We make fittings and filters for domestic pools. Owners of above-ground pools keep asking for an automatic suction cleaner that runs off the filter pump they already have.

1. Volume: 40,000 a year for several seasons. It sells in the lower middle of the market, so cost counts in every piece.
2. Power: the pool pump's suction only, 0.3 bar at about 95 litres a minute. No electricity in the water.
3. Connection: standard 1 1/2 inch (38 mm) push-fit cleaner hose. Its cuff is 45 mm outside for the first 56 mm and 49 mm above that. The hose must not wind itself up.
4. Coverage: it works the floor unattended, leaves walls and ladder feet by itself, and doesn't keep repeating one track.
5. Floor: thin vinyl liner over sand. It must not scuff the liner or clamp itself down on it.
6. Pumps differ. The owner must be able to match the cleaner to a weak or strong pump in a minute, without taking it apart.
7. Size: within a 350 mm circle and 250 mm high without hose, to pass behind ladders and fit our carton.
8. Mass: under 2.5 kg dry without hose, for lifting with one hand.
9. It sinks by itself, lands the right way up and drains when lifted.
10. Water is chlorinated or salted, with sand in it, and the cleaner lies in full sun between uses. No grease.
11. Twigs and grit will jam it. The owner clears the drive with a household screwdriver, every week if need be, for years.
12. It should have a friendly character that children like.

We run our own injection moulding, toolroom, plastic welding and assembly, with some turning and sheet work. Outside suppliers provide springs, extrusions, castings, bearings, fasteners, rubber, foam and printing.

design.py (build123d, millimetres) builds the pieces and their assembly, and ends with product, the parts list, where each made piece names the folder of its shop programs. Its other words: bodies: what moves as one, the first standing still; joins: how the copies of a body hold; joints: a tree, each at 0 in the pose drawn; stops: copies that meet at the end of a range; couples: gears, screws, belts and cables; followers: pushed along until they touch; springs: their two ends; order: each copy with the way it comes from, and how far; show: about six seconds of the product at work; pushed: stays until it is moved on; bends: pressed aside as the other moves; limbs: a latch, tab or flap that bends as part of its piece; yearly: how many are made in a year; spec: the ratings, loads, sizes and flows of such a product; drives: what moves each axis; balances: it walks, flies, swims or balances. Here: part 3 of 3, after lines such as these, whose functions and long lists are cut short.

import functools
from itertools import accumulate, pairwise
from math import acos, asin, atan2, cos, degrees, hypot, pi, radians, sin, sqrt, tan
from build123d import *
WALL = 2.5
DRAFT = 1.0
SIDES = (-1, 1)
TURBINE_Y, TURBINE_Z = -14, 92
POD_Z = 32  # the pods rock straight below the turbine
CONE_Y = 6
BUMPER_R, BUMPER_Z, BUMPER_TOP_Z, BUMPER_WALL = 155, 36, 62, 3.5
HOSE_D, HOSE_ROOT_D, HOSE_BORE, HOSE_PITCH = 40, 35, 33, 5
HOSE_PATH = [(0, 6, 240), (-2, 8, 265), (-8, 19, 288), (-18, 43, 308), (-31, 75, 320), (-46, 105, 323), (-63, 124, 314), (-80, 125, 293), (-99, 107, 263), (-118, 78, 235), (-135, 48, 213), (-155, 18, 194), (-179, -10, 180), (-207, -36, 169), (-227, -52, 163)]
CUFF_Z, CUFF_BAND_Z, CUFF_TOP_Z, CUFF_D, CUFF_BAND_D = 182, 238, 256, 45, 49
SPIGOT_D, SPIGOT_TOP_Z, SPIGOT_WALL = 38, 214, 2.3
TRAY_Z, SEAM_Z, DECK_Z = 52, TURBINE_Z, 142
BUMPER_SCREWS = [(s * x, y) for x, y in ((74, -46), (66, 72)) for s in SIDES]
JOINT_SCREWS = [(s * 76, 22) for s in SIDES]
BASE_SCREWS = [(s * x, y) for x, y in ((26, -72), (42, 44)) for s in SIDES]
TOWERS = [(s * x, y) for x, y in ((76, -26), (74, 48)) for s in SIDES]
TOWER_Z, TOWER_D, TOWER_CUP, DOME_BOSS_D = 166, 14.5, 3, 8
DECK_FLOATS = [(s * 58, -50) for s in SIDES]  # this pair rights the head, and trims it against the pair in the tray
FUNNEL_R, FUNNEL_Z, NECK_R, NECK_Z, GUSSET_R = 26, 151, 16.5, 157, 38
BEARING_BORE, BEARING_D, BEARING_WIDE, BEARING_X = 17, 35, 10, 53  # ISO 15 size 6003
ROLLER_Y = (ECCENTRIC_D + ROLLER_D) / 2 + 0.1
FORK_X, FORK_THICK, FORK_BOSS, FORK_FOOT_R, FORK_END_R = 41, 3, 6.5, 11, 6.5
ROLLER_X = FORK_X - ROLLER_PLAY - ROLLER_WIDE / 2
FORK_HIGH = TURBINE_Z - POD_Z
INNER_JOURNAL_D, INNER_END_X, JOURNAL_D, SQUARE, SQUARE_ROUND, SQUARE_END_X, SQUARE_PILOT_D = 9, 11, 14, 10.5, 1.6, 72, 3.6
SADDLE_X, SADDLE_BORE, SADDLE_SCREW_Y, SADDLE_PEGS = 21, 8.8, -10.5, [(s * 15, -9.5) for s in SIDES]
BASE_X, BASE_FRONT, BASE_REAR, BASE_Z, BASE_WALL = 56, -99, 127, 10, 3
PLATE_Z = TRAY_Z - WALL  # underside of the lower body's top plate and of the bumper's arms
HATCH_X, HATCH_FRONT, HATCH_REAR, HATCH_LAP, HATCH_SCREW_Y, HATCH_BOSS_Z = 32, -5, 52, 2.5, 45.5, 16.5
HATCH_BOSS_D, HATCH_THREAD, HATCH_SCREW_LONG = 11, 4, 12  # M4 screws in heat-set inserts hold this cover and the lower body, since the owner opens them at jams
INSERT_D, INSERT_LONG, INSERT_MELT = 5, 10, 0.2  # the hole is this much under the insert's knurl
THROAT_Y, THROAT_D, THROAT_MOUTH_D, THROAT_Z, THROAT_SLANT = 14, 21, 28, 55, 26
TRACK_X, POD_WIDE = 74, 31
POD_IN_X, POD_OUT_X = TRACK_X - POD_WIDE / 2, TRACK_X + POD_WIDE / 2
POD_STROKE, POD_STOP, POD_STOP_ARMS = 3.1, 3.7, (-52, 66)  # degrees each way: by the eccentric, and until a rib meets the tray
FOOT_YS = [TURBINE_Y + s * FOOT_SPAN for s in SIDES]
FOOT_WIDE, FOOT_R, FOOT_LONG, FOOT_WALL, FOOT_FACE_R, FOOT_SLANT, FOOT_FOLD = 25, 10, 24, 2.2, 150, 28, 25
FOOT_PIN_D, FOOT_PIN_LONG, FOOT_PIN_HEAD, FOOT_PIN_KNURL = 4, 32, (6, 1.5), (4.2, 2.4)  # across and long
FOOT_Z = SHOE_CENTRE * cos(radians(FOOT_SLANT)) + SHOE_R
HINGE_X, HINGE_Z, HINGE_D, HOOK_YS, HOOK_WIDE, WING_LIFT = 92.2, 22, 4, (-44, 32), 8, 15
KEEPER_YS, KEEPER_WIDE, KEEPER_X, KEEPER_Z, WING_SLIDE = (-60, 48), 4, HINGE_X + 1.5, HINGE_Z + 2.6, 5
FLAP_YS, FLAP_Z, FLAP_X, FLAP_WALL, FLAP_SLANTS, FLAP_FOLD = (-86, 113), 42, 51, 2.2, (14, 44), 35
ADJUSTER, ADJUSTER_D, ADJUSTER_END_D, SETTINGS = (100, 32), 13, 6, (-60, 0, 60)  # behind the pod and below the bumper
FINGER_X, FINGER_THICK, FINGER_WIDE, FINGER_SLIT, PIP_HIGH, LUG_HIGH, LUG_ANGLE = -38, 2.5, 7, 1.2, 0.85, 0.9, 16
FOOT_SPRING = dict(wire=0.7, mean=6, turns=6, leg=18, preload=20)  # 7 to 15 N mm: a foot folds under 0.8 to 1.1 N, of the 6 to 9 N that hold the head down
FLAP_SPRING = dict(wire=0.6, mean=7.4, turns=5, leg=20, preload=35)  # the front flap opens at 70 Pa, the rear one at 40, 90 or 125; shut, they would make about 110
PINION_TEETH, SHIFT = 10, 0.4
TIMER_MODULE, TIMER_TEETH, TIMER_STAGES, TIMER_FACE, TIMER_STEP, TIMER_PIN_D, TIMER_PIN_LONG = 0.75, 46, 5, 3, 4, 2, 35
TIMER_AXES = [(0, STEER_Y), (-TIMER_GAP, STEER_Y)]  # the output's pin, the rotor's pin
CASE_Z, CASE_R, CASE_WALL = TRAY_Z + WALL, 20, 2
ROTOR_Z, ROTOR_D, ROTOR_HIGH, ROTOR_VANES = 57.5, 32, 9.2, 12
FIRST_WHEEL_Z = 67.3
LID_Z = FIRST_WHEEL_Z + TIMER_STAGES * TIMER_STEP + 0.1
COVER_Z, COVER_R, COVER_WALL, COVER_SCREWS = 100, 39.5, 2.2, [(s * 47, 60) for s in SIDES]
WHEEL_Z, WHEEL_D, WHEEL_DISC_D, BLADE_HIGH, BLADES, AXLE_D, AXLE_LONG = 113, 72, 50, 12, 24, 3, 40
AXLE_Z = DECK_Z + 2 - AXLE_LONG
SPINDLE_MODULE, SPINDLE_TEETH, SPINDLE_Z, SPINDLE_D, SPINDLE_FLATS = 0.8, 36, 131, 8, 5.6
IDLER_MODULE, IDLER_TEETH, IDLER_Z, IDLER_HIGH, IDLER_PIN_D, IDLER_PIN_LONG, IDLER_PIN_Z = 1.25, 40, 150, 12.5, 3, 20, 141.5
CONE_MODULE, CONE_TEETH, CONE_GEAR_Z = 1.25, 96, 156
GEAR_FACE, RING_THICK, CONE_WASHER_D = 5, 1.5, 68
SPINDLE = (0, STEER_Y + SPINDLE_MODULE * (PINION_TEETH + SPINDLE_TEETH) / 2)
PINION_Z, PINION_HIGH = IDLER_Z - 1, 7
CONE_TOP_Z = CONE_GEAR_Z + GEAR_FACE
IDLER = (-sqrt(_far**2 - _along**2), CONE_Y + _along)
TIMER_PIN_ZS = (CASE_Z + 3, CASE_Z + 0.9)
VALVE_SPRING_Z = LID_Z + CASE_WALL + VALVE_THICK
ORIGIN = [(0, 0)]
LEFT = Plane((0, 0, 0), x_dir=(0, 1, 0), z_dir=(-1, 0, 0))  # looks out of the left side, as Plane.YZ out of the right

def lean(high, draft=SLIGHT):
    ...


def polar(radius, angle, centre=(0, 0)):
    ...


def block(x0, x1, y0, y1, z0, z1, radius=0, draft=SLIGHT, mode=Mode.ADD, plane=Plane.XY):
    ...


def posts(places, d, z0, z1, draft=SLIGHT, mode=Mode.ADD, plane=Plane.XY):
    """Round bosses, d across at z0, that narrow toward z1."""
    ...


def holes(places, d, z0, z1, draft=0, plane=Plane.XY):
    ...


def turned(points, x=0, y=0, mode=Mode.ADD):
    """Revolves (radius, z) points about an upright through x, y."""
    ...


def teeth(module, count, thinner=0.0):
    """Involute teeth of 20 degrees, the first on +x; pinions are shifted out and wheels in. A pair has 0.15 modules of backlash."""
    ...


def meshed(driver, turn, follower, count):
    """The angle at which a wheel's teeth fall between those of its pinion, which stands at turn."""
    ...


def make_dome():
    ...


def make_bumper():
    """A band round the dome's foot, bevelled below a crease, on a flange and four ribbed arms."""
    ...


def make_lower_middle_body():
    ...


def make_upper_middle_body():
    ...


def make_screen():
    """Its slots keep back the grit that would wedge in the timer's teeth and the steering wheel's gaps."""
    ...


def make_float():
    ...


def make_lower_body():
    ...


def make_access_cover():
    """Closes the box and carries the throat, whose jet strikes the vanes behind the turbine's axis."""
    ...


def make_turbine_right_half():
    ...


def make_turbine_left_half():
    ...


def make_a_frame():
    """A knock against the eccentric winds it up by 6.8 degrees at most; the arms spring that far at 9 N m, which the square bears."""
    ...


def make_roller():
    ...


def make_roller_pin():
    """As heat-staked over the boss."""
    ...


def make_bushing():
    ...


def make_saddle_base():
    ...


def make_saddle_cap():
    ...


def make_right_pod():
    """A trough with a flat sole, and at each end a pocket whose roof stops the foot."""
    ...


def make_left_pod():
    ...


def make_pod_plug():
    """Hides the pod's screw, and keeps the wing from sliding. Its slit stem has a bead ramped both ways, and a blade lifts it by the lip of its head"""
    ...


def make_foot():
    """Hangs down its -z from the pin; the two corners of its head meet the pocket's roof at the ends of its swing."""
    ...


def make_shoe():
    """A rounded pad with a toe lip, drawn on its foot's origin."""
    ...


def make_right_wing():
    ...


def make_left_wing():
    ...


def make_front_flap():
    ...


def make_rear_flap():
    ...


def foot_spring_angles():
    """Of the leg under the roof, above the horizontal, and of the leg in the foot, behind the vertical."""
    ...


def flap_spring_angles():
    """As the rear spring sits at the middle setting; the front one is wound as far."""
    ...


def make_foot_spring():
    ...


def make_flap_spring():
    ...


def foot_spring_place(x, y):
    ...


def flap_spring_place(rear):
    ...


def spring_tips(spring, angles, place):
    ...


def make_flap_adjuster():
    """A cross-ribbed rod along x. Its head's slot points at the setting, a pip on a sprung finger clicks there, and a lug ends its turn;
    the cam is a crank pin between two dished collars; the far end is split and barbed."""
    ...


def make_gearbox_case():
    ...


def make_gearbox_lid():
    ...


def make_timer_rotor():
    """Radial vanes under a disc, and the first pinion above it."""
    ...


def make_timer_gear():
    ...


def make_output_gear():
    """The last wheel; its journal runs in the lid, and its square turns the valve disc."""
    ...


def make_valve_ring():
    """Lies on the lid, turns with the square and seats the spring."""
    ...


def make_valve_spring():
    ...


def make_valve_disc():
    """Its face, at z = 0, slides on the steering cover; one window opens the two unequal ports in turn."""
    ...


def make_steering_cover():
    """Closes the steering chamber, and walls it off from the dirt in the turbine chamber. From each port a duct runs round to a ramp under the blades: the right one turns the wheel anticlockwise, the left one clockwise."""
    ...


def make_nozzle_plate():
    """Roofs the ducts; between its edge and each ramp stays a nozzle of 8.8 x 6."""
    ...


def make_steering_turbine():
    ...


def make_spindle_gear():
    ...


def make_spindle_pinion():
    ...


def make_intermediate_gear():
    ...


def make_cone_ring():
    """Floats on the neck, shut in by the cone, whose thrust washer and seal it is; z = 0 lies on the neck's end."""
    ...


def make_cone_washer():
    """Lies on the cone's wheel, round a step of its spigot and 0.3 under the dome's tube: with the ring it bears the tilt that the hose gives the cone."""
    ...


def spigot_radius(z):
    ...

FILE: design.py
def make_cone_gear():
    """Clear spigot for the 38 mm push-fit cuff, on the last wheel of the steering drive; z = 0 is the wheel's underside."""
    seat, top = NECK_Z + RING_THICK - CONE_GEAR_Z, SPIGOT_TOP_Z - CONE_GEAR_Z
    foot, tip, skirt = spigot_radius(CONE_TOP_Z), spigot_radius(SPIGOT_TOP_Z), NECK_R + WALL + RING_THICK + 0.23
    rim = CONE_MODULE * (CONE_TEETH / 2 - 3.8)
    with BuildPart() as p:
        loft([teeth(CONE_MODULE, CONE_TEETH), Pos(0, 0, GEAR_FACE) * teeth(CONE_MODULE, CONE_TEETH, lean(GEAR_FACE))], ruled=True)
        holes(ORIGIN, 2 * rim, 0, seat, DRAFT)
        for k in range(8):
            block(skirt + 1, rim + 0.5, -0.8, 0.8, seat, 0.5, draft=0, plane=Plane.XY.rotated((0, 0, k * 45)))
        turned([(skirt, seat), (skirt + 0.05, -1.2), (skirt + 0.45, -1.6), (skirt + 2, -1.6), (skirt + 2.1, seat)])
        turned([(0, GEAR_FACE), (foot + 1.05, GEAR_FACE), (foot + 1, GEAR_FACE + 2), (foot, GEAR_FACE + 3), (tip, top - 1.5), (tip - 1, top), (0, top)])
        holes(ORIGIN, 2 * (foot - SPIGOT_WALL), seat, top, DRAFT)
    return p.part


# ---- Bought parts


def make_hose_cuff():
    """The leader's female end, drawn 0.08 tight on the cone; pushed further down the taper, it tightens to 0.5."""
    r, band, step, top, grip = CUFF_D / 2, CUFF_BAND_D / 2, CUFF_BAND_Z - CUFF_Z, CUFF_TOP_Z - CUFF_Z, SPIGOT_TOP_Z + 14 - CUFF_Z
    mouth, deep, seat = spigot_radius(CUFF_Z + 1) - 0.04, spigot_radius(CUFF_Z + grip) - 0.04, HOSE_PATH[0][2] - CUFF_Z
    with BuildPart() as p:
        turned([(mouth + 0.8, 0), (r, 0), (r, step), (band, step + 0.6), (band, top - 0.6), (band - 0.6, top), (band - 2.4, top), (HOSE_D / 2 + 0.6, seat), (HOSE_BORE / 2, seat), (HOSE_BORE / 2, grip + 4), (deep, grip), (mouth, 1)])
    return p.part


def hose_line():
    return Edge.make_spline([Vector(p) for p in HOSE_PATH], [Vector(0, 0, 1), Vector(HOSE_PATH[-1]) - Vector(HOSE_PATH[-2])])


def make_hose():
    line = hose_line()
    ribs = int(line.length / HOSE_PITCH)
    rib = [(0, HOSE_ROOT_D), (0.2, HOSE_ROOT_D), (0.42, HOSE_D), (0.78, HOSE_D)]
    stations = [((k + t) / ribs, d) for k in range(ribs) for t, d in rib] + [(1, HOSE_ROOT_D)]
    outside, inside, side = [], [], Vector(1, 0, 0)
    for k, (t, d) in enumerate(stations):
        way = line % t
        side = (side - way * side.dot(way)).normalized()
        plane = Plane(line @ t, x_dir=side, z_dir=way)
        outside.append(Wire.make_circle(d / 2, plane))
        if k % len(rib) == 0:
            inside.append(Wire.make_circle(HOSE_BORE / 2, plane))
    skins = [Shell.make_loft(wires, ruled=True) for wires in (outside, inside)]
    with BuildPart() as p:
        add(Solid(Shell([*skins[0].faces(), *skins[1].faces(), *(Face(outside[k], [inside[k]]) for k in (0, -1))])).fix())
    return p.part


def ring(bore, d, wide):
    with BuildPart() as p:
        posts(ORIGIN, d, 0, wide, 0)
        holes(ORIGIN, bore, 0, wide)
    return p.part


def make_bearing_inner_ring():
    return ring(BEARING_BORE, 22.8, BEARING_WIDE)


def make_bearing_outer_ring():
    return ring(23, BEARING_D, BEARING_WIDE)


def make_washer():
    return ring(4.3, 9, 0.8)


def make_dowel(d, long):
    with BuildPart() as p:
        posts(ORIGIN, d, 0, long, 0)
        chamfer(p.edges().filter_by(GeomType.CIRCLE), d / 10)
    return p.part


def make_foot_pin():
    """Driven in from the pod's inner side until its head, at z = 0, seats, and the knurl grips the wall. Once the pod is on, the lower body stands behind the head, and the pin can't come out."""
    r, (head, high), (knurl, grip) = FOOT_PIN_D / 2, FOOT_PIN_HEAD, FOOT_PIN_KNURL
    with BuildPart() as p:
        turned([(0, high), (head / 2 - 0.4, high), (head / 2, high - 0.4), (head / 2, 0), (knurl / 2, 0), (knurl / 2, -grip), (r, -grip - 0.3), (r, 1 - FOOT_PIN_LONG), (r - 0.7, -FOOT_PIN_LONG), (0, -FOOT_PIN_LONG)])
    return p.part


def shank(d, long):
    turned([(0, 0), (d / 2, 0), (d / 2, 0.8 * d - long), (d / 10, -long), (0, -long)])


def pan_head(d, r, high):
    turned([(0, 0), (r, 0), (r, 0.58 * high), (0.65 * r, high), (0, high)])
    for a, b in ((0.5 * d, 0.11 * d), (0.11 * d, 0.5 * d)):
        block(-a, a, -b, b, high, 0.4 * high, draft=0, mode=Mode.SUBTRACT)


def make_screw(d, long):
    """Pan-head thread-forming screw with a cross recess."""
    with BuildPart() as p:
        shank(d, long)
        pan_head(d, 0.95 * d, 0.83 * d)
    return p.part


def make_access_screw():
    """ISO 7045 pan-head machine screw with a cross recess."""
    with BuildPart() as p:
        posts(ORIGIN, HATCH_THREAD, 0, -HATCH_SCREW_LONG, 0)
        chamfer(p.edges().sort_by(Axis.Z)[0], 0.45)
        pan_head(HATCH_THREAD, 4, 3.1)
    return p.part


def make_access_insert():
    """It is set flush, so that the cover bears on its rim."""
    with BuildPart() as p:
        posts(ORIGIN, INSERT_D, 0, -INSERT_LONG, 0)
        holes(ORIGIN, HATCH_THREAD, 0, -INSERT_LONG)
    return p.part


def make_pod_screw():
    """No. 8 x 5/8 with a head for a 1/4 inch wrench."""
    with BuildPart() as p:
        shank(4.2, 16)
        with BuildSketch():
            RegularPolygon(6.35 / 2, 6, major_radius=False)
        extrude(amount=3)
    return p.part


# ---- Places

TURBINE = {side: Pos(0, TURBINE_Y, TURBINE_Z) * plane.location for side, plane in zip(SIDES, (LEFT, Plane.YZ))}
PIVOT = {side: Pos(0, TURBINE_Y, POD_Z) * Rot(0, 0, 90 - 90 * side) * Plane.YZ.location for side in SIDES}
FEET = [(side * TRACK_X, y) for side in SIDES for y in FOOT_YS]
ROLLERS = [(side, end) for side in SIDES for end in SIDES]
DOWN = Rot(180, 0, 0)
TIMER_TURNS = list(accumulate(range(TIMER_STAGES), lambda turn, k: meshed(TIMER_AXES[1 - k % 2], turn, TIMER_AXES[k % 2], TIMER_TEETH), initial=0))
SPINDLE_TURN = meshed(TIMER_AXES[0], 0, SPINDLE, SPINDLE_TEETH)
IDLER_TURN = meshed(SPINDLE, SPINDLE_TURN, IDLER, IDLER_TEETH)
CONE_TURN = meshed(IDLER, IDLER_TURN, (0, CONE_Y), CONE_TEETH)


def upright(place, z, turn=0):
    return Pos(*place, z) * Rot(0, 0, turn)


def timer_place(stage):
    return upright(TIMER_AXES[stage % 2], FIRST_WHEEL_Z + stage * TIMER_STEP, TIMER_TURNS[stage + 1])


def foot_place(x, y):
    return Pos(x, y, FOOT_Z) * Rot(FOOT_SLANT, 0, 0)


def flap_place(rear):
    return Pos(0, FLAP_YS[rear], FLAP_Z) * Rot(0, 0, 180 * rear) * Rot(90 + FLAP_SLANTS[rear], 0, 0)


def roller_place(side, end, x):
    return PIVOT[side] * Pos(side * end * ROLLER_Y, FORK_HIGH, x)


if __name__ == "__main__":
    a_frame, roller, staked_pin, bushing, plug = make_a_frame(), make_roller(), make_roller_pin(), make_bushing(), make_pod_plug()
    foot, shoe, foot_spring, foot_pin, flap_spring = make_foot(), make_shoe(), make_foot_spring(), make_foot_pin(), make_flap_spring()
    inner_ring, outer_ring, washer, pod_screw, foam = make_bearing_inner_ring(), make_bearing_outer_ring(), make_washer(), make_pod_screw(), make_float()
    timer_gear, timer_pin = make_timer_gear(), make_dowel(TIMER_PIN_D, TIMER_PIN_LONG)
    long_screw, screw, small_screw = make_screw(4.2, 55), make_screw(4.2, 16), make_screw(3.5, 16)
    insert, machine_screw = make_access_insert(), make_access_screw()
    assembly = Compound(children=[
        make_lower_middle_body(),  # Lower middle body-1
        make_upper_middle_body(),  # Upper middle body-1
        make_lower_body(),  # Lower body-1
        make_access_cover(),  # Access cover-1
        make_dome(),  # Dome-1
        make_bumper(),  # Bumper-1
        Pos(0, 0, SEAM_Z) * make_screen(),  # Screen-1
        *[upright(place, TRAY_Z + WALL) * foam for place in BUMPER_SCREWS[2:]],  # Float
        *[upright(place, DECK_Z) * foam for place in DECK_FLOATS],  # Float
        TURBINE[-1] * make_turbine_left_half(),  # Turbine left half-1
        TURBINE[1] * make_turbine_right_half(),  # Turbine right half-1
        *[TURBINE[side] * Pos(0, 0, BEARING_X) * inner_ring for side in SIDES],  # Bearing inner ring
        *[TURBINE[side] * Pos(0, 0, BEARING_X) * outer_ring for side in SIDES],  # Bearing outer ring
        *[PIVOT[side] * a_frame for side in SIDES],  # A-frame
        *[roller_place(side, end, ROLLER_X) * roller for side, end in ROLLERS],  # Roller
        *[roller_place(side, end, FORK_X) * staked_pin for side, end in ROLLERS],  # Roller pin
        *[PIVOT[side] * bushing for side in SIDES],  # Bushing
        Pos(0, TURBINE_Y, POD_Z) * make_saddle_base(),  # Saddle base-1
        Pos(0, TURBINE_Y, POD_Z) * make_saddle_cap(),  # Saddle cap-1
        make_left_pod(),  # Left pod-1
        make_right_pod(),  # Right pod-1
        *[PIVOT[side] * Pos(0, 0, SQUARE_END_X + 3) * washer for side in SIDES],  # Pod washer
        *[PIVOT[side] * Pos(0, 0, SQUARE_END_X + 3.8) * pod_screw for side in SIDES],  # Pod screw
        *[PIVOT[side] * Pos(0, 0, POD_OUT_X) * plug for side in SIDES],  # Pod plug
        *[foot_place(x, y) * foot for x, y in FEET],  # Foot
        *[foot_place(x, y) * shoe for x, y in FEET],  # Shoe
        *[foot_spring_place(x, y) * foot_spring for x, y in FEET],  # Foot spring
        *[Pos(0, y - TURBINE_Y, FOOT_Z - POD_Z) * PIVOT[side] * Pos(0, 0, POD_IN_X) * DOWN * foot_pin for side in SIDES for y in FOOT_YS],  # Foot pin
        make_left_wing(),  # Left wing-1
        make_right_wing(),  # Right wing-1
        flap_place(0) * make_front_flap(),  # Front flap-1
        flap_place(1) * make_rear_flap(),  # Rear flap-1
        *[flap_spring_place(rear) * flap_spring for rear in (0, 1)],  # Flap spring
        Pos(0, *ADJUSTER) * make_flap_adjuster(),  # Flap adjuster-1
        make_gearbox_case(),  # Gearbox case-1
        make_gearbox_lid(),  # Gearbox lid-1
        *[upright(axis, z) * timer_pin for axis, z in zip(TIMER_AXES, TIMER_PIN_ZS)],  # Timer pin
        upright(TIMER_AXES[1], ROTOR_Z) * make_timer_rotor(),  # Timer rotor-1
        *[timer_place(stage) * timer_gear for stage in range(TIMER_STAGES - 1)],  # Timer gear
        timer_place(TIMER_STAGES - 1) * make_output_gear(),  # Output gear-1
        upright(TIMER_AXES[0], LID_Z + CASE_WALL, TIMER_TURNS[-1]) * make_valve_ring(),  # Valve ring-1
        upright(TIMER_AXES[0], VALVE_SPRING_Z) * make_valve_spring(),  # Valve spring-1
        upright(TIMER_AXES[0], COVER_Z, (TIMER_TURNS[-1] + 45) % 90 - 45) * make_valve_disc(),  # Valve disc-1
        make_steering_cover(),  # Steering cover-1
        make_nozzle_plate(),  # Nozzle plate-1
        upright(TIMER_AXES[0], AXLE_Z) * make_dowel(AXLE_D, AXLE_LONG),  # Steering axle-1
        upright(TIMER_AXES[0], WHEEL_Z) * make_steering_turbine(),  # Steering turbine-1
        upright(SPINDLE, SPINDLE_Z, SPINDLE_TURN) * make_spindle_gear(),  # Spindle gear-1
        upright(SPINDLE, PINION_Z, SPINDLE_TURN) * make_spindle_pinion(),  # Spindle pinion-1
        upright(SPINDLE, PINION_Z + PINION_HIGH + 1.8) * make_screw(2.9, 9.5),  # Spindle screw-1
        upright(IDLER, IDLER_PIN_Z) * make_dowel(IDLER_PIN_D, IDLER_PIN_LONG),  # Intermediate pin-1
        upright(IDLER, IDLER_Z, IDLER_TURN) * make_intermediate_gear(),  # Intermediate gear-1
        upright((0, CONE_Y), NECK_Z) * make_cone_ring(),  # Cone ring-1
        upright((0, CONE_Y), CONE_GEAR_Z, CONE_TURN) * make_cone_gear(),  # Cone gear-1
        upright((0, CONE_Y), CONE_TOP_Z) * make_cone_washer(),  # Cone washer-1
        upright((0, CONE_Y), CUFF_Z) * make_hose_cuff(),  # Hose cuff-1
        make_hose(),  # Hose-1
        *[upright(place, TRAY_Z) * DOWN * long_screw for place in JOINT_SCREWS],  # Long screw
        *[upright(place, PLATE_Z) * DOWN * long_screw for place in BUMPER_SCREWS],  # Long screw
        *[upright(place, TOWER_Z - WALL) * DOWN * screw for place in TOWERS],  # Dome screw
        *[upright(place, TRAY_Z) * DOWN * insert for place in BASE_SCREWS],  # Base insert
        *[upright(place, PLATE_Z) * DOWN * machine_screw for place in BASE_SCREWS],  # Base screw
        upright((0, HATCH_SCREW_Y), HATCH_BOSS_Z) * DOWN * insert,  # Access insert-1
        upright((0, HATCH_SCREW_Y), HATCH_BOSS_Z - WALL) * DOWN * machine_screw,  # Access screw-1
        *[upright(place, COVER_Z) * DOWN * small_screw for place in COVER_SCREWS],  # Cover screw
        upright((0, TURBINE_Y + SADDLE_SCREW_Y), POD_Z + WALL) * small_screw,  # Saddle screw-1
    ])


# ---- Product

X, Z = [1, 0, 0], [0, 0, 1]
UP, BELOW = Z, [0, 0, -1]
HANDS = dict(zip(SIDES, ("left", "right")))
FOOT_NAMES = [f"{hand} {end} foot" for hand in HANDS.values() for end in ("front", "rear")]
ROLLER_NAMES = [f"{hand} {end} roller" for hand in HANDS.values() for end in ("front", "rear")]
TIMER_BODIES = ["timer rotor", *(f"timer gear {k}" for k in range(1, TIMER_STAGES)), "valve"]
TIMER_COPIES = ["Timer rotor-1", *(f"Timer gear-{k}" for k in range(1, TIMER_STAGES)), "Output gear-1"]
WHITE, GREY, BLACK, CREAM, TEAL, RED = (f"{c} plastic" for c in ("#e8e6e0", "#b4b0a6", "#1e1d1c", "#e9e2c0", "#1898a0", "#d8343c"))
POM = "acetal (POM)"  # a copolymer that bears chlorinated water
SPRING_WIRE = "stainless steel 316"  # drawn hard; it doesn't pit in chlorinated or salted water


def made(name, material, finish, **more):
    return {name: {"folder": name.lower().replace(" ", "_").replace("-", "_"), "material": material, "finish": finish, **more}}


def stainless(name, bought):
    return {name: {"bought": bought, "material": "stainless steel 316", "finish": "stainless steel"}}


def copies(name, *numbers):
    return [f"{name}-{n}" for n in numbers]


def hinge(name, on, at, axis, **more):
    return {"name": name, "type": "hinge", "on": on, "moves": name, "at": list(at), "axis": axis, **more}


def put(names, way, travel, **more):
    return {"put": [names] if isinstance(names, str) else names, "from": way, "travel": travel, **more}


def start(name):
    return {"put": [name]}


def outward(side):
    return [side, 0, 0]


def sprung(copy, spring, angles, place, fixed, moving):
    tips = spring_tips(spring, angles, place)
    return {"copy": copy, "from": [fixed, tips[0]], "to": [moving, tips[1]]}


def a_frame_steps(side, n):
    pair = (2 * n - 1, 2 * n)
    return {"group": f"{HANDS[side]} fork", "steps": [start(f"A-frame-{n}"), put(copies("Roller", *pair), outward(-side), 20), put(copies("Roller pin", *pair), outward(-side), 30)]}


def pod_steps(side, n):
    pair = (2 * n - 1, 2 * n)
    feet = [{"group": f"foot {k}", "steps": [start(f"Foot-{k}"), put(f"Shoe-{k}", [0, *polar(1, FOOT_SLANT - 90)], 15), put(f"Foot spring-{k}", [0, *polar(1, FOOT_SLANT + 90)], 30)]} for k in pair]
    return [*feet, {"group": f"{HANDS[side]} pod", "steps": [start(f"{HANDS[side].title()} pod-1"), *(put(f"@foot {k}", BELOW, 40) for k in pair), put(copies("Foot pin", *pair), outward(-side), 35)]}]


def stroke(k):
    """The k-th half turn of the turbine: one diagonal pair of feet is pressed down and folds, while the other swings out."""
    pressed = ("right front foot", "left rear foot") if k % 2 == 0 else ("left front foot", "right rear foot")
    steered = 1500 * min(k + 1, 5, STROKES - 1 - k)
    return {"seconds": 0.5, "steady": True, "move": {
        "turbine": 90 + 180 * k, "timer rotor": 3000 * (k + 1), "steering turbine": steered,
        **{name: 20 * (name in pressed) for name in FOOT_NAMES},
        **dict.fromkeys(("front flap", "rear flap"), 15 + 10 * (k % 2)), "left wing": 8 * (k % 2), "right wing": 8 * (1 - k % 2),
    }}


STROKES = 12
BEARING = "ball bearing 6003, 17 x 35 x 10, acetal races and glass balls"
LEADER = "pool cleaner leader hose 38 mm, corrugated EVA, with cuff"

# There is no electric part and no cable. The supply is the filter pump's suction, 0.3 bar at about 95 l/min:
# throat > main turbine > funnel > cone > hose; screen > timer nozzle > drain > turbine chamber; screen > valve port > duct > nozzle > steering turbine > turbine chamber.
product = {
    "name": "Above-ground suction pool cleaner",
    "yearly": 40000,
    "pieces": {
        **made("Dome", "ASA", "#f7c414 plastic"),
        **made("Bumper", "ASA", BLACK),
        **made("Upper middle body", "ABS", WHITE),
        **made("Lower middle body", "ABS", WHITE),
        **made("Lower body", "ABS", GREY),
        **made("Access cover", "ABS", GREY),
        **made("Screen", "PP", BLACK),
        **made("Float", "foam", "white foam"),
        **made("Turbine left half", POM, BLACK),
        **made("Turbine right half", POM, BLACK),
        **made("A-frame", "PP-GF30", CREAM),
        **made("Roller", "HDPE", BLACK),
        **made("Roller pin", POM, CREAM, set=True),
        **made("Bushing", POM, TEAL),
        **made("Saddle base", POM, TEAL),
        **made("Saddle cap", POM, TEAL),
        **made("Left pod", "ABS", GREY),
        **made("Right pod", "ABS", GREY),
        **made("Pod plug", "HDPE", GREY),
        **made("Foot", POM, GREY),
        **made("Shoe", "TPE", "#9a7b48 rubber"),  # filled with cork
        **made("Foot spring", SPRING_WIRE, "stainless steel"),
        **made("Left wing", "LDPE", "#9ea6ae plastic"),
        **made("Right wing", "LDPE", "#9ea6ae plastic"),
        **made("Front flap", "PP", "#a39c88 plastic"),
        **made("Rear flap", "PP", "#a39c88 plastic"),
        **made("Flap spring", SPRING_WIRE, "stainless steel", flexible=True),
        **made("Flap adjuster", POM, TEAL),
        **made("Gearbox case", "ABS", CREAM),
        **made("Gearbox lid", "ABS", CREAM),
        **made("Timer rotor", POM, WHITE),
        **made("Timer gear", POM, WHITE),
        **made("Output gear", POM, WHITE),
        **made("Valve ring", POM, WHITE),
        **made("Valve spring", SPRING_WIRE, "stainless steel"),
        **made("Valve disc", POM, RED),
        **made("Steering cover", "ABS", WHITE),
        **made("Nozzle plate", "ABS", WHITE),
        **made("Steering turbine", POM, TEAL),
        **made("Spindle gear", POM, CREAM),
        **made("Spindle pinion", POM, BLACK),
        **made("Intermediate gear", POM, BLACK),
        **made("Cone ring", "HDPE", RED),
        **made("Cone washer", "HDPE", RED),
        **made("Cone gear", "PC", "clear"),
        "Bearing inner ring": {"bought": BEARING, "material": POM, "finish": BLACK, "grams": 3},

        "Bearing outer ring": {"bought": BEARING, "material": POM, "finish": BLACK, "grams": 8},
        "Hose": {"bought": LEADER, "material": "LDPE", "finish": "#c9c8c0 plastic", "grams": 145},
        "Hose cuff": {"bought": LEADER, "material": "LDPE", "finish": "#8b8d86 plastic", "grams": 38},
        **stainless("Long screw", "TAPPING 4.2x55"),
        **stainless("Dome screw", "TAPPING 4.2x16"),
        "Base insert": {"bought": f"INSERT M{HATCH_THREAD}x{INSERT_LONG}", "finish": "brass"},
        **stainless("Base screw", f"ISO7045 M{HATCH_THREAD}x{HATCH_SCREW_LONG}"),
        "Access insert": {"bought": f"INSERT M{HATCH_THREAD}x{INSERT_LONG}", "finish": "brass"},
        **stainless("Access screw", f"ISO7045 M{HATCH_THREAD}x{HATCH_SCREW_LONG}"),
        **stainless("Cover screw", "TAPPING 3.5x16"),
        **stainless("Saddle screw", "TAPPING 3.5x16"),
        **stainless("Spindle screw", "TAPPING 2.9x9.5"),
        **stainless("Pod washer", "ISO7089 M4"),
        "Foot pin": {"bought": "headed hinge pin 4 x 32, knurled under the head", "material": "stainless steel 316", "finish": "stainless steel", "grams": 3.4},
        **stainless("Timer pin", "ISO2338 2x35"),
        **stainless("Steering axle", "ISO2338 3x40"),
        **stainless("Intermediate pin", "ISO2338 3x20"),
        "Pod screw": {"bought": "hex-head tapping screw No. 8 x 5/8", "material": "stainless steel 316", "finish": "stainless steel", "grams": 2.3, "threads": [{"male": True, "d": 4.2, "pitch": -1.4, "from": [0, 0, 0], "to": [0, 0, -16]}]},
    },
    "bodies": {
        "head": ["Lower middle body-1"],  # the timer's case stands in its fence, held down by the valve spring
        "turbine": ["Turbine left half-1", "Turbine right half-1", *copies("Bearing inner ring", 1, 2)],
        **{f"{hand} pod": [f"{hand.title()} pod-1", f"A-frame-{n}", f"Pod washer-{n}", f"Pod screw-{n}", f"Pod plug-{n}", *(c for name in ("Roller pin", "Foot pin", "Foot spring") for c in copies(name, 2 * n - 1, 2 * n))] for n, hand in enumerate(HANDS.values(), 1)},
        **{name: [f"Roller-{n}"] for n, name in enumerate(ROLLER_NAMES, 1)},
        **{name: [f"Foot-{n}", f"Shoe-{n}"] for n, name in enumerate(FOOT_NAMES, 1)},
        **{f"{hand} wing": [f"{hand.title()} wing-1"] for hand in HANDS.values()},
        "front flap": ["Front flap-1"],
        "rear flap": ["Rear flap-1"],
        "adjuster": ["Flap adjuster-1"],
        **{body: [copy] for body, copy in zip(TIMER_BODIES[:-1], TIMER_COPIES)},
        "valve": ["Output gear-1", "Valve ring-1", "Valve spring-1", "Valve disc-1"],  # the disc slides on its square, pressed up by the spring
        "steering turbine": ["Steering turbine-1"],
        "spindle": ["Spindle gear-1", "Spindle pinion-1", "Spindle screw-1"],
        "intermediate gear": ["Intermediate gear-1"],
        "cone": ["Cone gear-1", "Cone washer-1", "Hose cuff-1", "Hose-1"],  # in use the hose bends and holds the cone, and the head turns under it
    },
    "joins": [
        ["Turbine left half-1", "Turbine right half-1", "weld"],
        # The left bearing locates the turbine, and the right one floats in its seat
        ["Bearing inner ring-1", "Turbine left half-1", "press"],
        ["Bearing inner ring-2", "Turbine right half-1", "press"],
        *([f"Roller pin-{n}", f"A-frame-{(n + 1) // 2}", "stake"] for n in range(1, 5)),
        *([f"A-frame-{n}", f"{hand.title()} pod-1", "press"] for n, hand in enumerate(HANDS.values(), 1)),  # the screw draws the pod up the square's draft, and keeps it there
        *([f"Shoe-{n}", f"Foot-{n}", "snap"] for n in range(1, 5)),
        *([f"Bushing-{n}", "Lower body-1", "press"] for n in (1, 2)),  # a push fit; its flats and the pod keep it
        *([f"Float-{n}", "Lower middle body-1", "press"] for n in (1, 2)),
        *([f"Float-{n}", "Upper middle body-1", "press"] for n in (3, 4)),
        *([f"Foot pin-{n}", f"{name.split()[0].title()} pod-1", "press"] for n, name in enumerate(FOOT_NAMES, 1)),
        ["Intermediate pin-1", "Upper middle body-1", "press"],
        ["Access insert-1", "Lower body-1", "press"],  # pressed in hot
        *([f"Base insert-{n}", "Lower middle body-1", "press"] for n in range(1, 5)),  # likewise
        ["Pod plug-1", "Left pod-1", "snap"],
        ["Pod plug-2", "Right pod-1", "snap"],
        ["Gearbox lid-1", "Gearbox case-1", "snap"],
        ["Nozzle plate-1", "Steering cover-1", "weld"],
        ["Hose cuff-1", "Cone gear-1", "press"],
        *([copy, "Lower body-1", "snap"] for copy in ("Front flap-1", "Rear flap-1", "Flap adjuster-1")),
    ],
    "joints": [
        hinge("turbine", "head", (0, TURBINE_Y, TURBINE_Z), X),
        *(hinge(f"{hand} pod", "head", (side * (BASE_X - 5), TURBINE_Y, POD_Z), X, range=[-POD_STROKE, POD_STROKE]) for side, hand in HANDS.items()),
        *(hinge(name, f"{HANDS[side]} pod", (side * ROLLER_X, TURBINE_Y + end * ROLLER_Y, TURBINE_Z), X) for name, (side, end) in zip(ROLLER_NAMES, ROLLERS)),
        *(hinge(name, name.split()[0] + " pod", (x, y, FOOT_Z), X, range=[0, FOOT_FOLD]) for name, (x, y) in zip(FOOT_NAMES, FEET)),
        *(hinge(f"{hand} wing", f"{hand} pod", (side * HINGE_X, 0, HINGE_Z), [0, -side, 0], range=[0, WING_LIFT], holds_by="load") for side, hand in HANDS.items()),  # the suction holds it down
        hinge("front flap", "head", (0, FLAP_YS[0], FLAP_Z), X, range=[0, FLAP_FOLD]),
        hinge("rear flap", "head", (0, FLAP_YS[1], FLAP_Z), outward(-1), range=[0, FLAP_FOLD]),
        hinge("adjuster", "head", (0, *ADJUSTER), X, range=[SETTINGS[0], SETTINGS[-1]], holds_by=["Flap adjuster-1", "Lower body-1"]),  # set by a straight screwdriver from the left
        *(hinge(name, "head", (*TIMER_AXES[1 - k % 2], FIRST_WHEEL_Z + k * TIMER_STEP), Z) for k, name in enumerate(TIMER_BODIES)),
        hinge("steering turbine", "head", (*TIMER_AXES[0], SPINDLE_Z), Z),
        hinge("spindle", "head", (*SPINDLE, DECK_Z), Z),
        hinge("intermediate gear", "head", (*IDLER, CONE_GEAR_Z), Z),
        hinge("cone", "head", (0, CONE_Y, NECK_Z), Z),
    ],
    "stops": [
        *({"joint": name, "at": at, "between": [f"Foot-{n}", f"{name.split()[0].title()} pod-1"]} for n, name in enumerate(FOOT_NAMES, 1) for at in (0, FOOT_FOLD)),
        *({"joint": f"{end} flap", "at": at, "between": [f"{end.title()} flap-1", "Lower body-1"]} for end in ("front", "rear") for at in (0, FLAP_FOLD)),
        *({"joint": f"{hand} wing", "at": at, "between": [f"{hand.title()} wing-1", f"{hand.title()} pod-1"]} for hand in HANDS.values() for at in (0, WING_LIFT)),
        *({"joint": "adjuster", "at": at, "between": ["Flap adjuster-1", "Lower body-1"]} for at in (SETTINGS[0], SETTINGS[-1])),
    ],
    "limbs": [{"name": "detent", "of": "Flap adjuster-1", "box": [[-BASE_X - 1, -ADJUSTER_D, -ADJUSTER_D], [FINGER_X, FINGER_THICK + 0.3 - ADJUSTER_D / 2, ADJUSTER_D]], "at": [FINGER_X, ADJUSTER[0] + (FINGER_THICK - ADJUSTER_D) / 2, ADJUSTER[1]], "axis": BELOW, "range": [0, 2.7]}],
    "followers": [
        # Each eccentric pushes the two rollers of its fork in turn
        *({"joint": f"{hand} pod", "between": [f"Roller-{k}", f"Turbine {hand} half-1"], "pushed": True} for n, hand in enumerate(HANDS.values(), 1) for k in (2 * n - 1, 2 * n)),
        {"joint": "detent", "between": ["Flap adjuster-1", "Lower body-1"], "toward": -1},
    ],
    "couples": [
        *({"follows": TIMER_BODIES[k + 1], "drive": TIMER_BODIES[k], "ratio": -PINION_TEETH / TIMER_TEETH, "between": [TIMER_COPIES[k + 1], TIMER_COPIES[k]]} for k in range(TIMER_STAGES)),
        {"follows": "spindle", "drive": "steering turbine", "ratio": -PINION_TEETH / SPINDLE_TEETH, "between": ["Spindle gear-1", "Steering turbine-1"]},
        {"follows": "intermediate gear", "drive": "spindle", "ratio": -PINION_TEETH / IDLER_TEETH, "between": ["Intermediate gear-1", "Spindle pinion-1"]},
        {"follows": "cone", "drive": "intermediate gear", "ratio": -PINION_TEETH / CONE_TEETH, "between": ["Cone gear-1", "Intermediate gear-1"]},
    ],
    "bends": [["Flap spring-2", "Flap adjuster-1"]],
    "springs": [
        *(sprung(f"Foot spring-{n}", FOOT_SPRING, foot_spring_angles(), foot_spring_place(x, y), name.split()[0] + " pod", name) for n, (name, (x, y)) in enumerate(zip(FOOT_NAMES, FEET), 1)),
        sprung("Flap spring-1", FLAP_SPRING, flap_spring_angles(), flap_spring_place(0), "head", "front flap"),
        sprung("Flap spring-2", FLAP_SPRING, flap_spring_angles(), flap_spring_place(1), "head", "rear flap"),  # its fixed leg lies on the adjuster's cam
    ],
    # The three water wheels are the motors: each is a fixed nozzle and a rotor
    "drives": [
        {"joint": "turbine", "by": ["Access cover-1", "Turbine right half-1"], "rated": 0.08, "peak": 0.105, "speed": 1800},
        {"joint": "steering turbine", "by": ["Steering cover-1", "Steering turbine-1"], "rated": 0.006, "peak": 0.011, "speed": 2400},  # 0.14 l/s at 2.7 m/s, 29 mm off the axis: after friction, 0.39 N m at the cone and 0.74 stalled, where the stepping feet skid at 0.36
        {"joint": "timer rotor", "by": ["Gearbox case-1", "Timer rotor-1"], "rated": 0.001, "peak": 0.0016, "speed": 6000},  # 0.04 l/s at 3.4 m/s, 12 mm off the axis: the valve turns once in two minutes
    ],
    "balances": True,  # it walks, lifting its feet in turn
    "order": [
        {"group": "timer", "steps": [
            start("Gearbox case-1"),
            put(copies("Timer pin", 1, 2), UP, 40),
            *(put(copy, UP, 45) for copy in TIMER_COPIES),
            put("Gearbox lid-1", UP, 25),
            put("Valve ring-1", UP, 15),
            put("Valve spring-1", UP, 15),
            put("Valve disc-1", UP, 15),
        ]},
        {"group": "ducts", "steps": [start("Steering cover-1"), put("Nozzle plate-1", UP, 35)]},
        {"group": "top", "steps": [
            start("Upper middle body-1"),
            put("Spindle gear-1", BELOW, 75),
            put("Spindle pinion-1", UP, 25),
            put("Spindle screw-1", UP, 25),
            put("Intermediate pin-1", UP, 25),
            put("Intermediate gear-1", UP, 25),
            put("Cone ring-1", UP, 20),
            put("Cone gear-1", UP, 20),
            put("Cone washer-1", UP, 60),
            put(copies("Float", 3, 4), UP, 35),
            put("Dome-1", UP, 165),
            put(copies("Dome screw", 1, 2, 3, 4), BELOW, 130),  # from here on the top lies upside down
            put("Steering axle-1", BELOW, 60),
            put("Steering turbine-1", BELOW, 85),
            put("@ducts", BELOW, 90),
            put(copies("Cover screw", 1, 2), BELOW, 65),
        ]},
        {"group": "main turbine", "steps": [
            start("Turbine right half-1"),
            put("Turbine left half-1", outward(-1), 15),
            *(put([f"Bearing inner ring-{n}", f"Bearing outer ring-{n}"], outward(side), 15) for n, side in enumerate(SIDES, 1)),
        ]},
        *(a_frame_steps(side, n) for n, side in enumerate(SIDES, 1)),
        *(step for n, side in enumerate(SIDES, 1) for step in pod_steps(side, n)),
        {"group": "undercarriage", "steps": [
            start("Lower body-1"),
            put("Access insert-1", BELOW, 20),
            put("Saddle base-1", UP, 35),
            *({"put": [f"@{hand} fork"], "path": [[0, 0, 1], [-side * 19.5, 0, 0], [0, 0, 40]]} for side, hand in HANDS.items()),
            *(put(f"Bushing-{n}", outward(side), 35) for n, side in enumerate(SIDES, 1)),
            put("Saddle cap-1", UP, 75),
            put("Saddle screw-1", UP, 85),
            put("Flap adjuster-1", outward(-1), 120),
            *(step for n, (side, hand) in enumerate(HANDS.items(), 1) for step in (
                put(f"@{hand} pod", outward(side), 25),
                put(f"Pod washer-{n}", outward(side), 35),
                put(f"Pod screw-{n}", outward(side), 50),
                {"put": [f"{hand.title()} wing-1"], "path": [[0, -WING_SLIDE, 0], [0, 0, 45]]},
                put(f"Pod plug-{n}", outward(side), 15),
            )),
        ]},
        *({"group": f"{end} flap", "steps": [start(f"{end.title()} flap-1"), put(f"Flap spring-{n}", outward(way), 15)]} for n, end, way in ((1, "front", 1), (2, "rear", -1))),
        start("Lower middle body-1"),
        put(copies("Base insert", 1, 2, 3, 4), BELOW, 20),
        put(copies("Float", 1, 2), UP, 45),
        put("@timer", UP, 45),
        put("Screen-1", UP, 45),
        put("@main turbine", UP, 55),
        put("@top", UP, 85),
        put(copies("Long screw", 1, 2), BELOW, 60),
        put("Bumper-1", BELOW, 25),
        put(copies("Long screw", 3, 4, 5, 6), BELOW, 75),
        put("@undercarriage", BELOW, 75),
        put(copies("Base screw", 1, 2, 3, 4), BELOW, 70),
        {"put": ["Access cover-1"], "path": [[0, HATCH_LAP + 0.2, 0], [0, 0, -65]]},
        put("Access screw-1", BELOW, 35),
        put("@front flap", BELOW, 55),
        put("@rear flap", BELOW, 55),
        put(["Hose cuff-1", "Hose-1"], UP, 45),
    ],
    "show": [stroke(k) for k in range(STROKES)],
    "spec": {
        "size": [None, 2 * BUMPER_R, None],
        "grams": 2200,
        "flows": [{"of": "water", "bar": 0.3, "in": [0, THROAT_Y, BASE_Z + 5], "out": list(hose_line() @ 0.99), "bore": 20}],  # suction, not pressure, and all but 0.07 bar of it is spent in the hose
    },
}
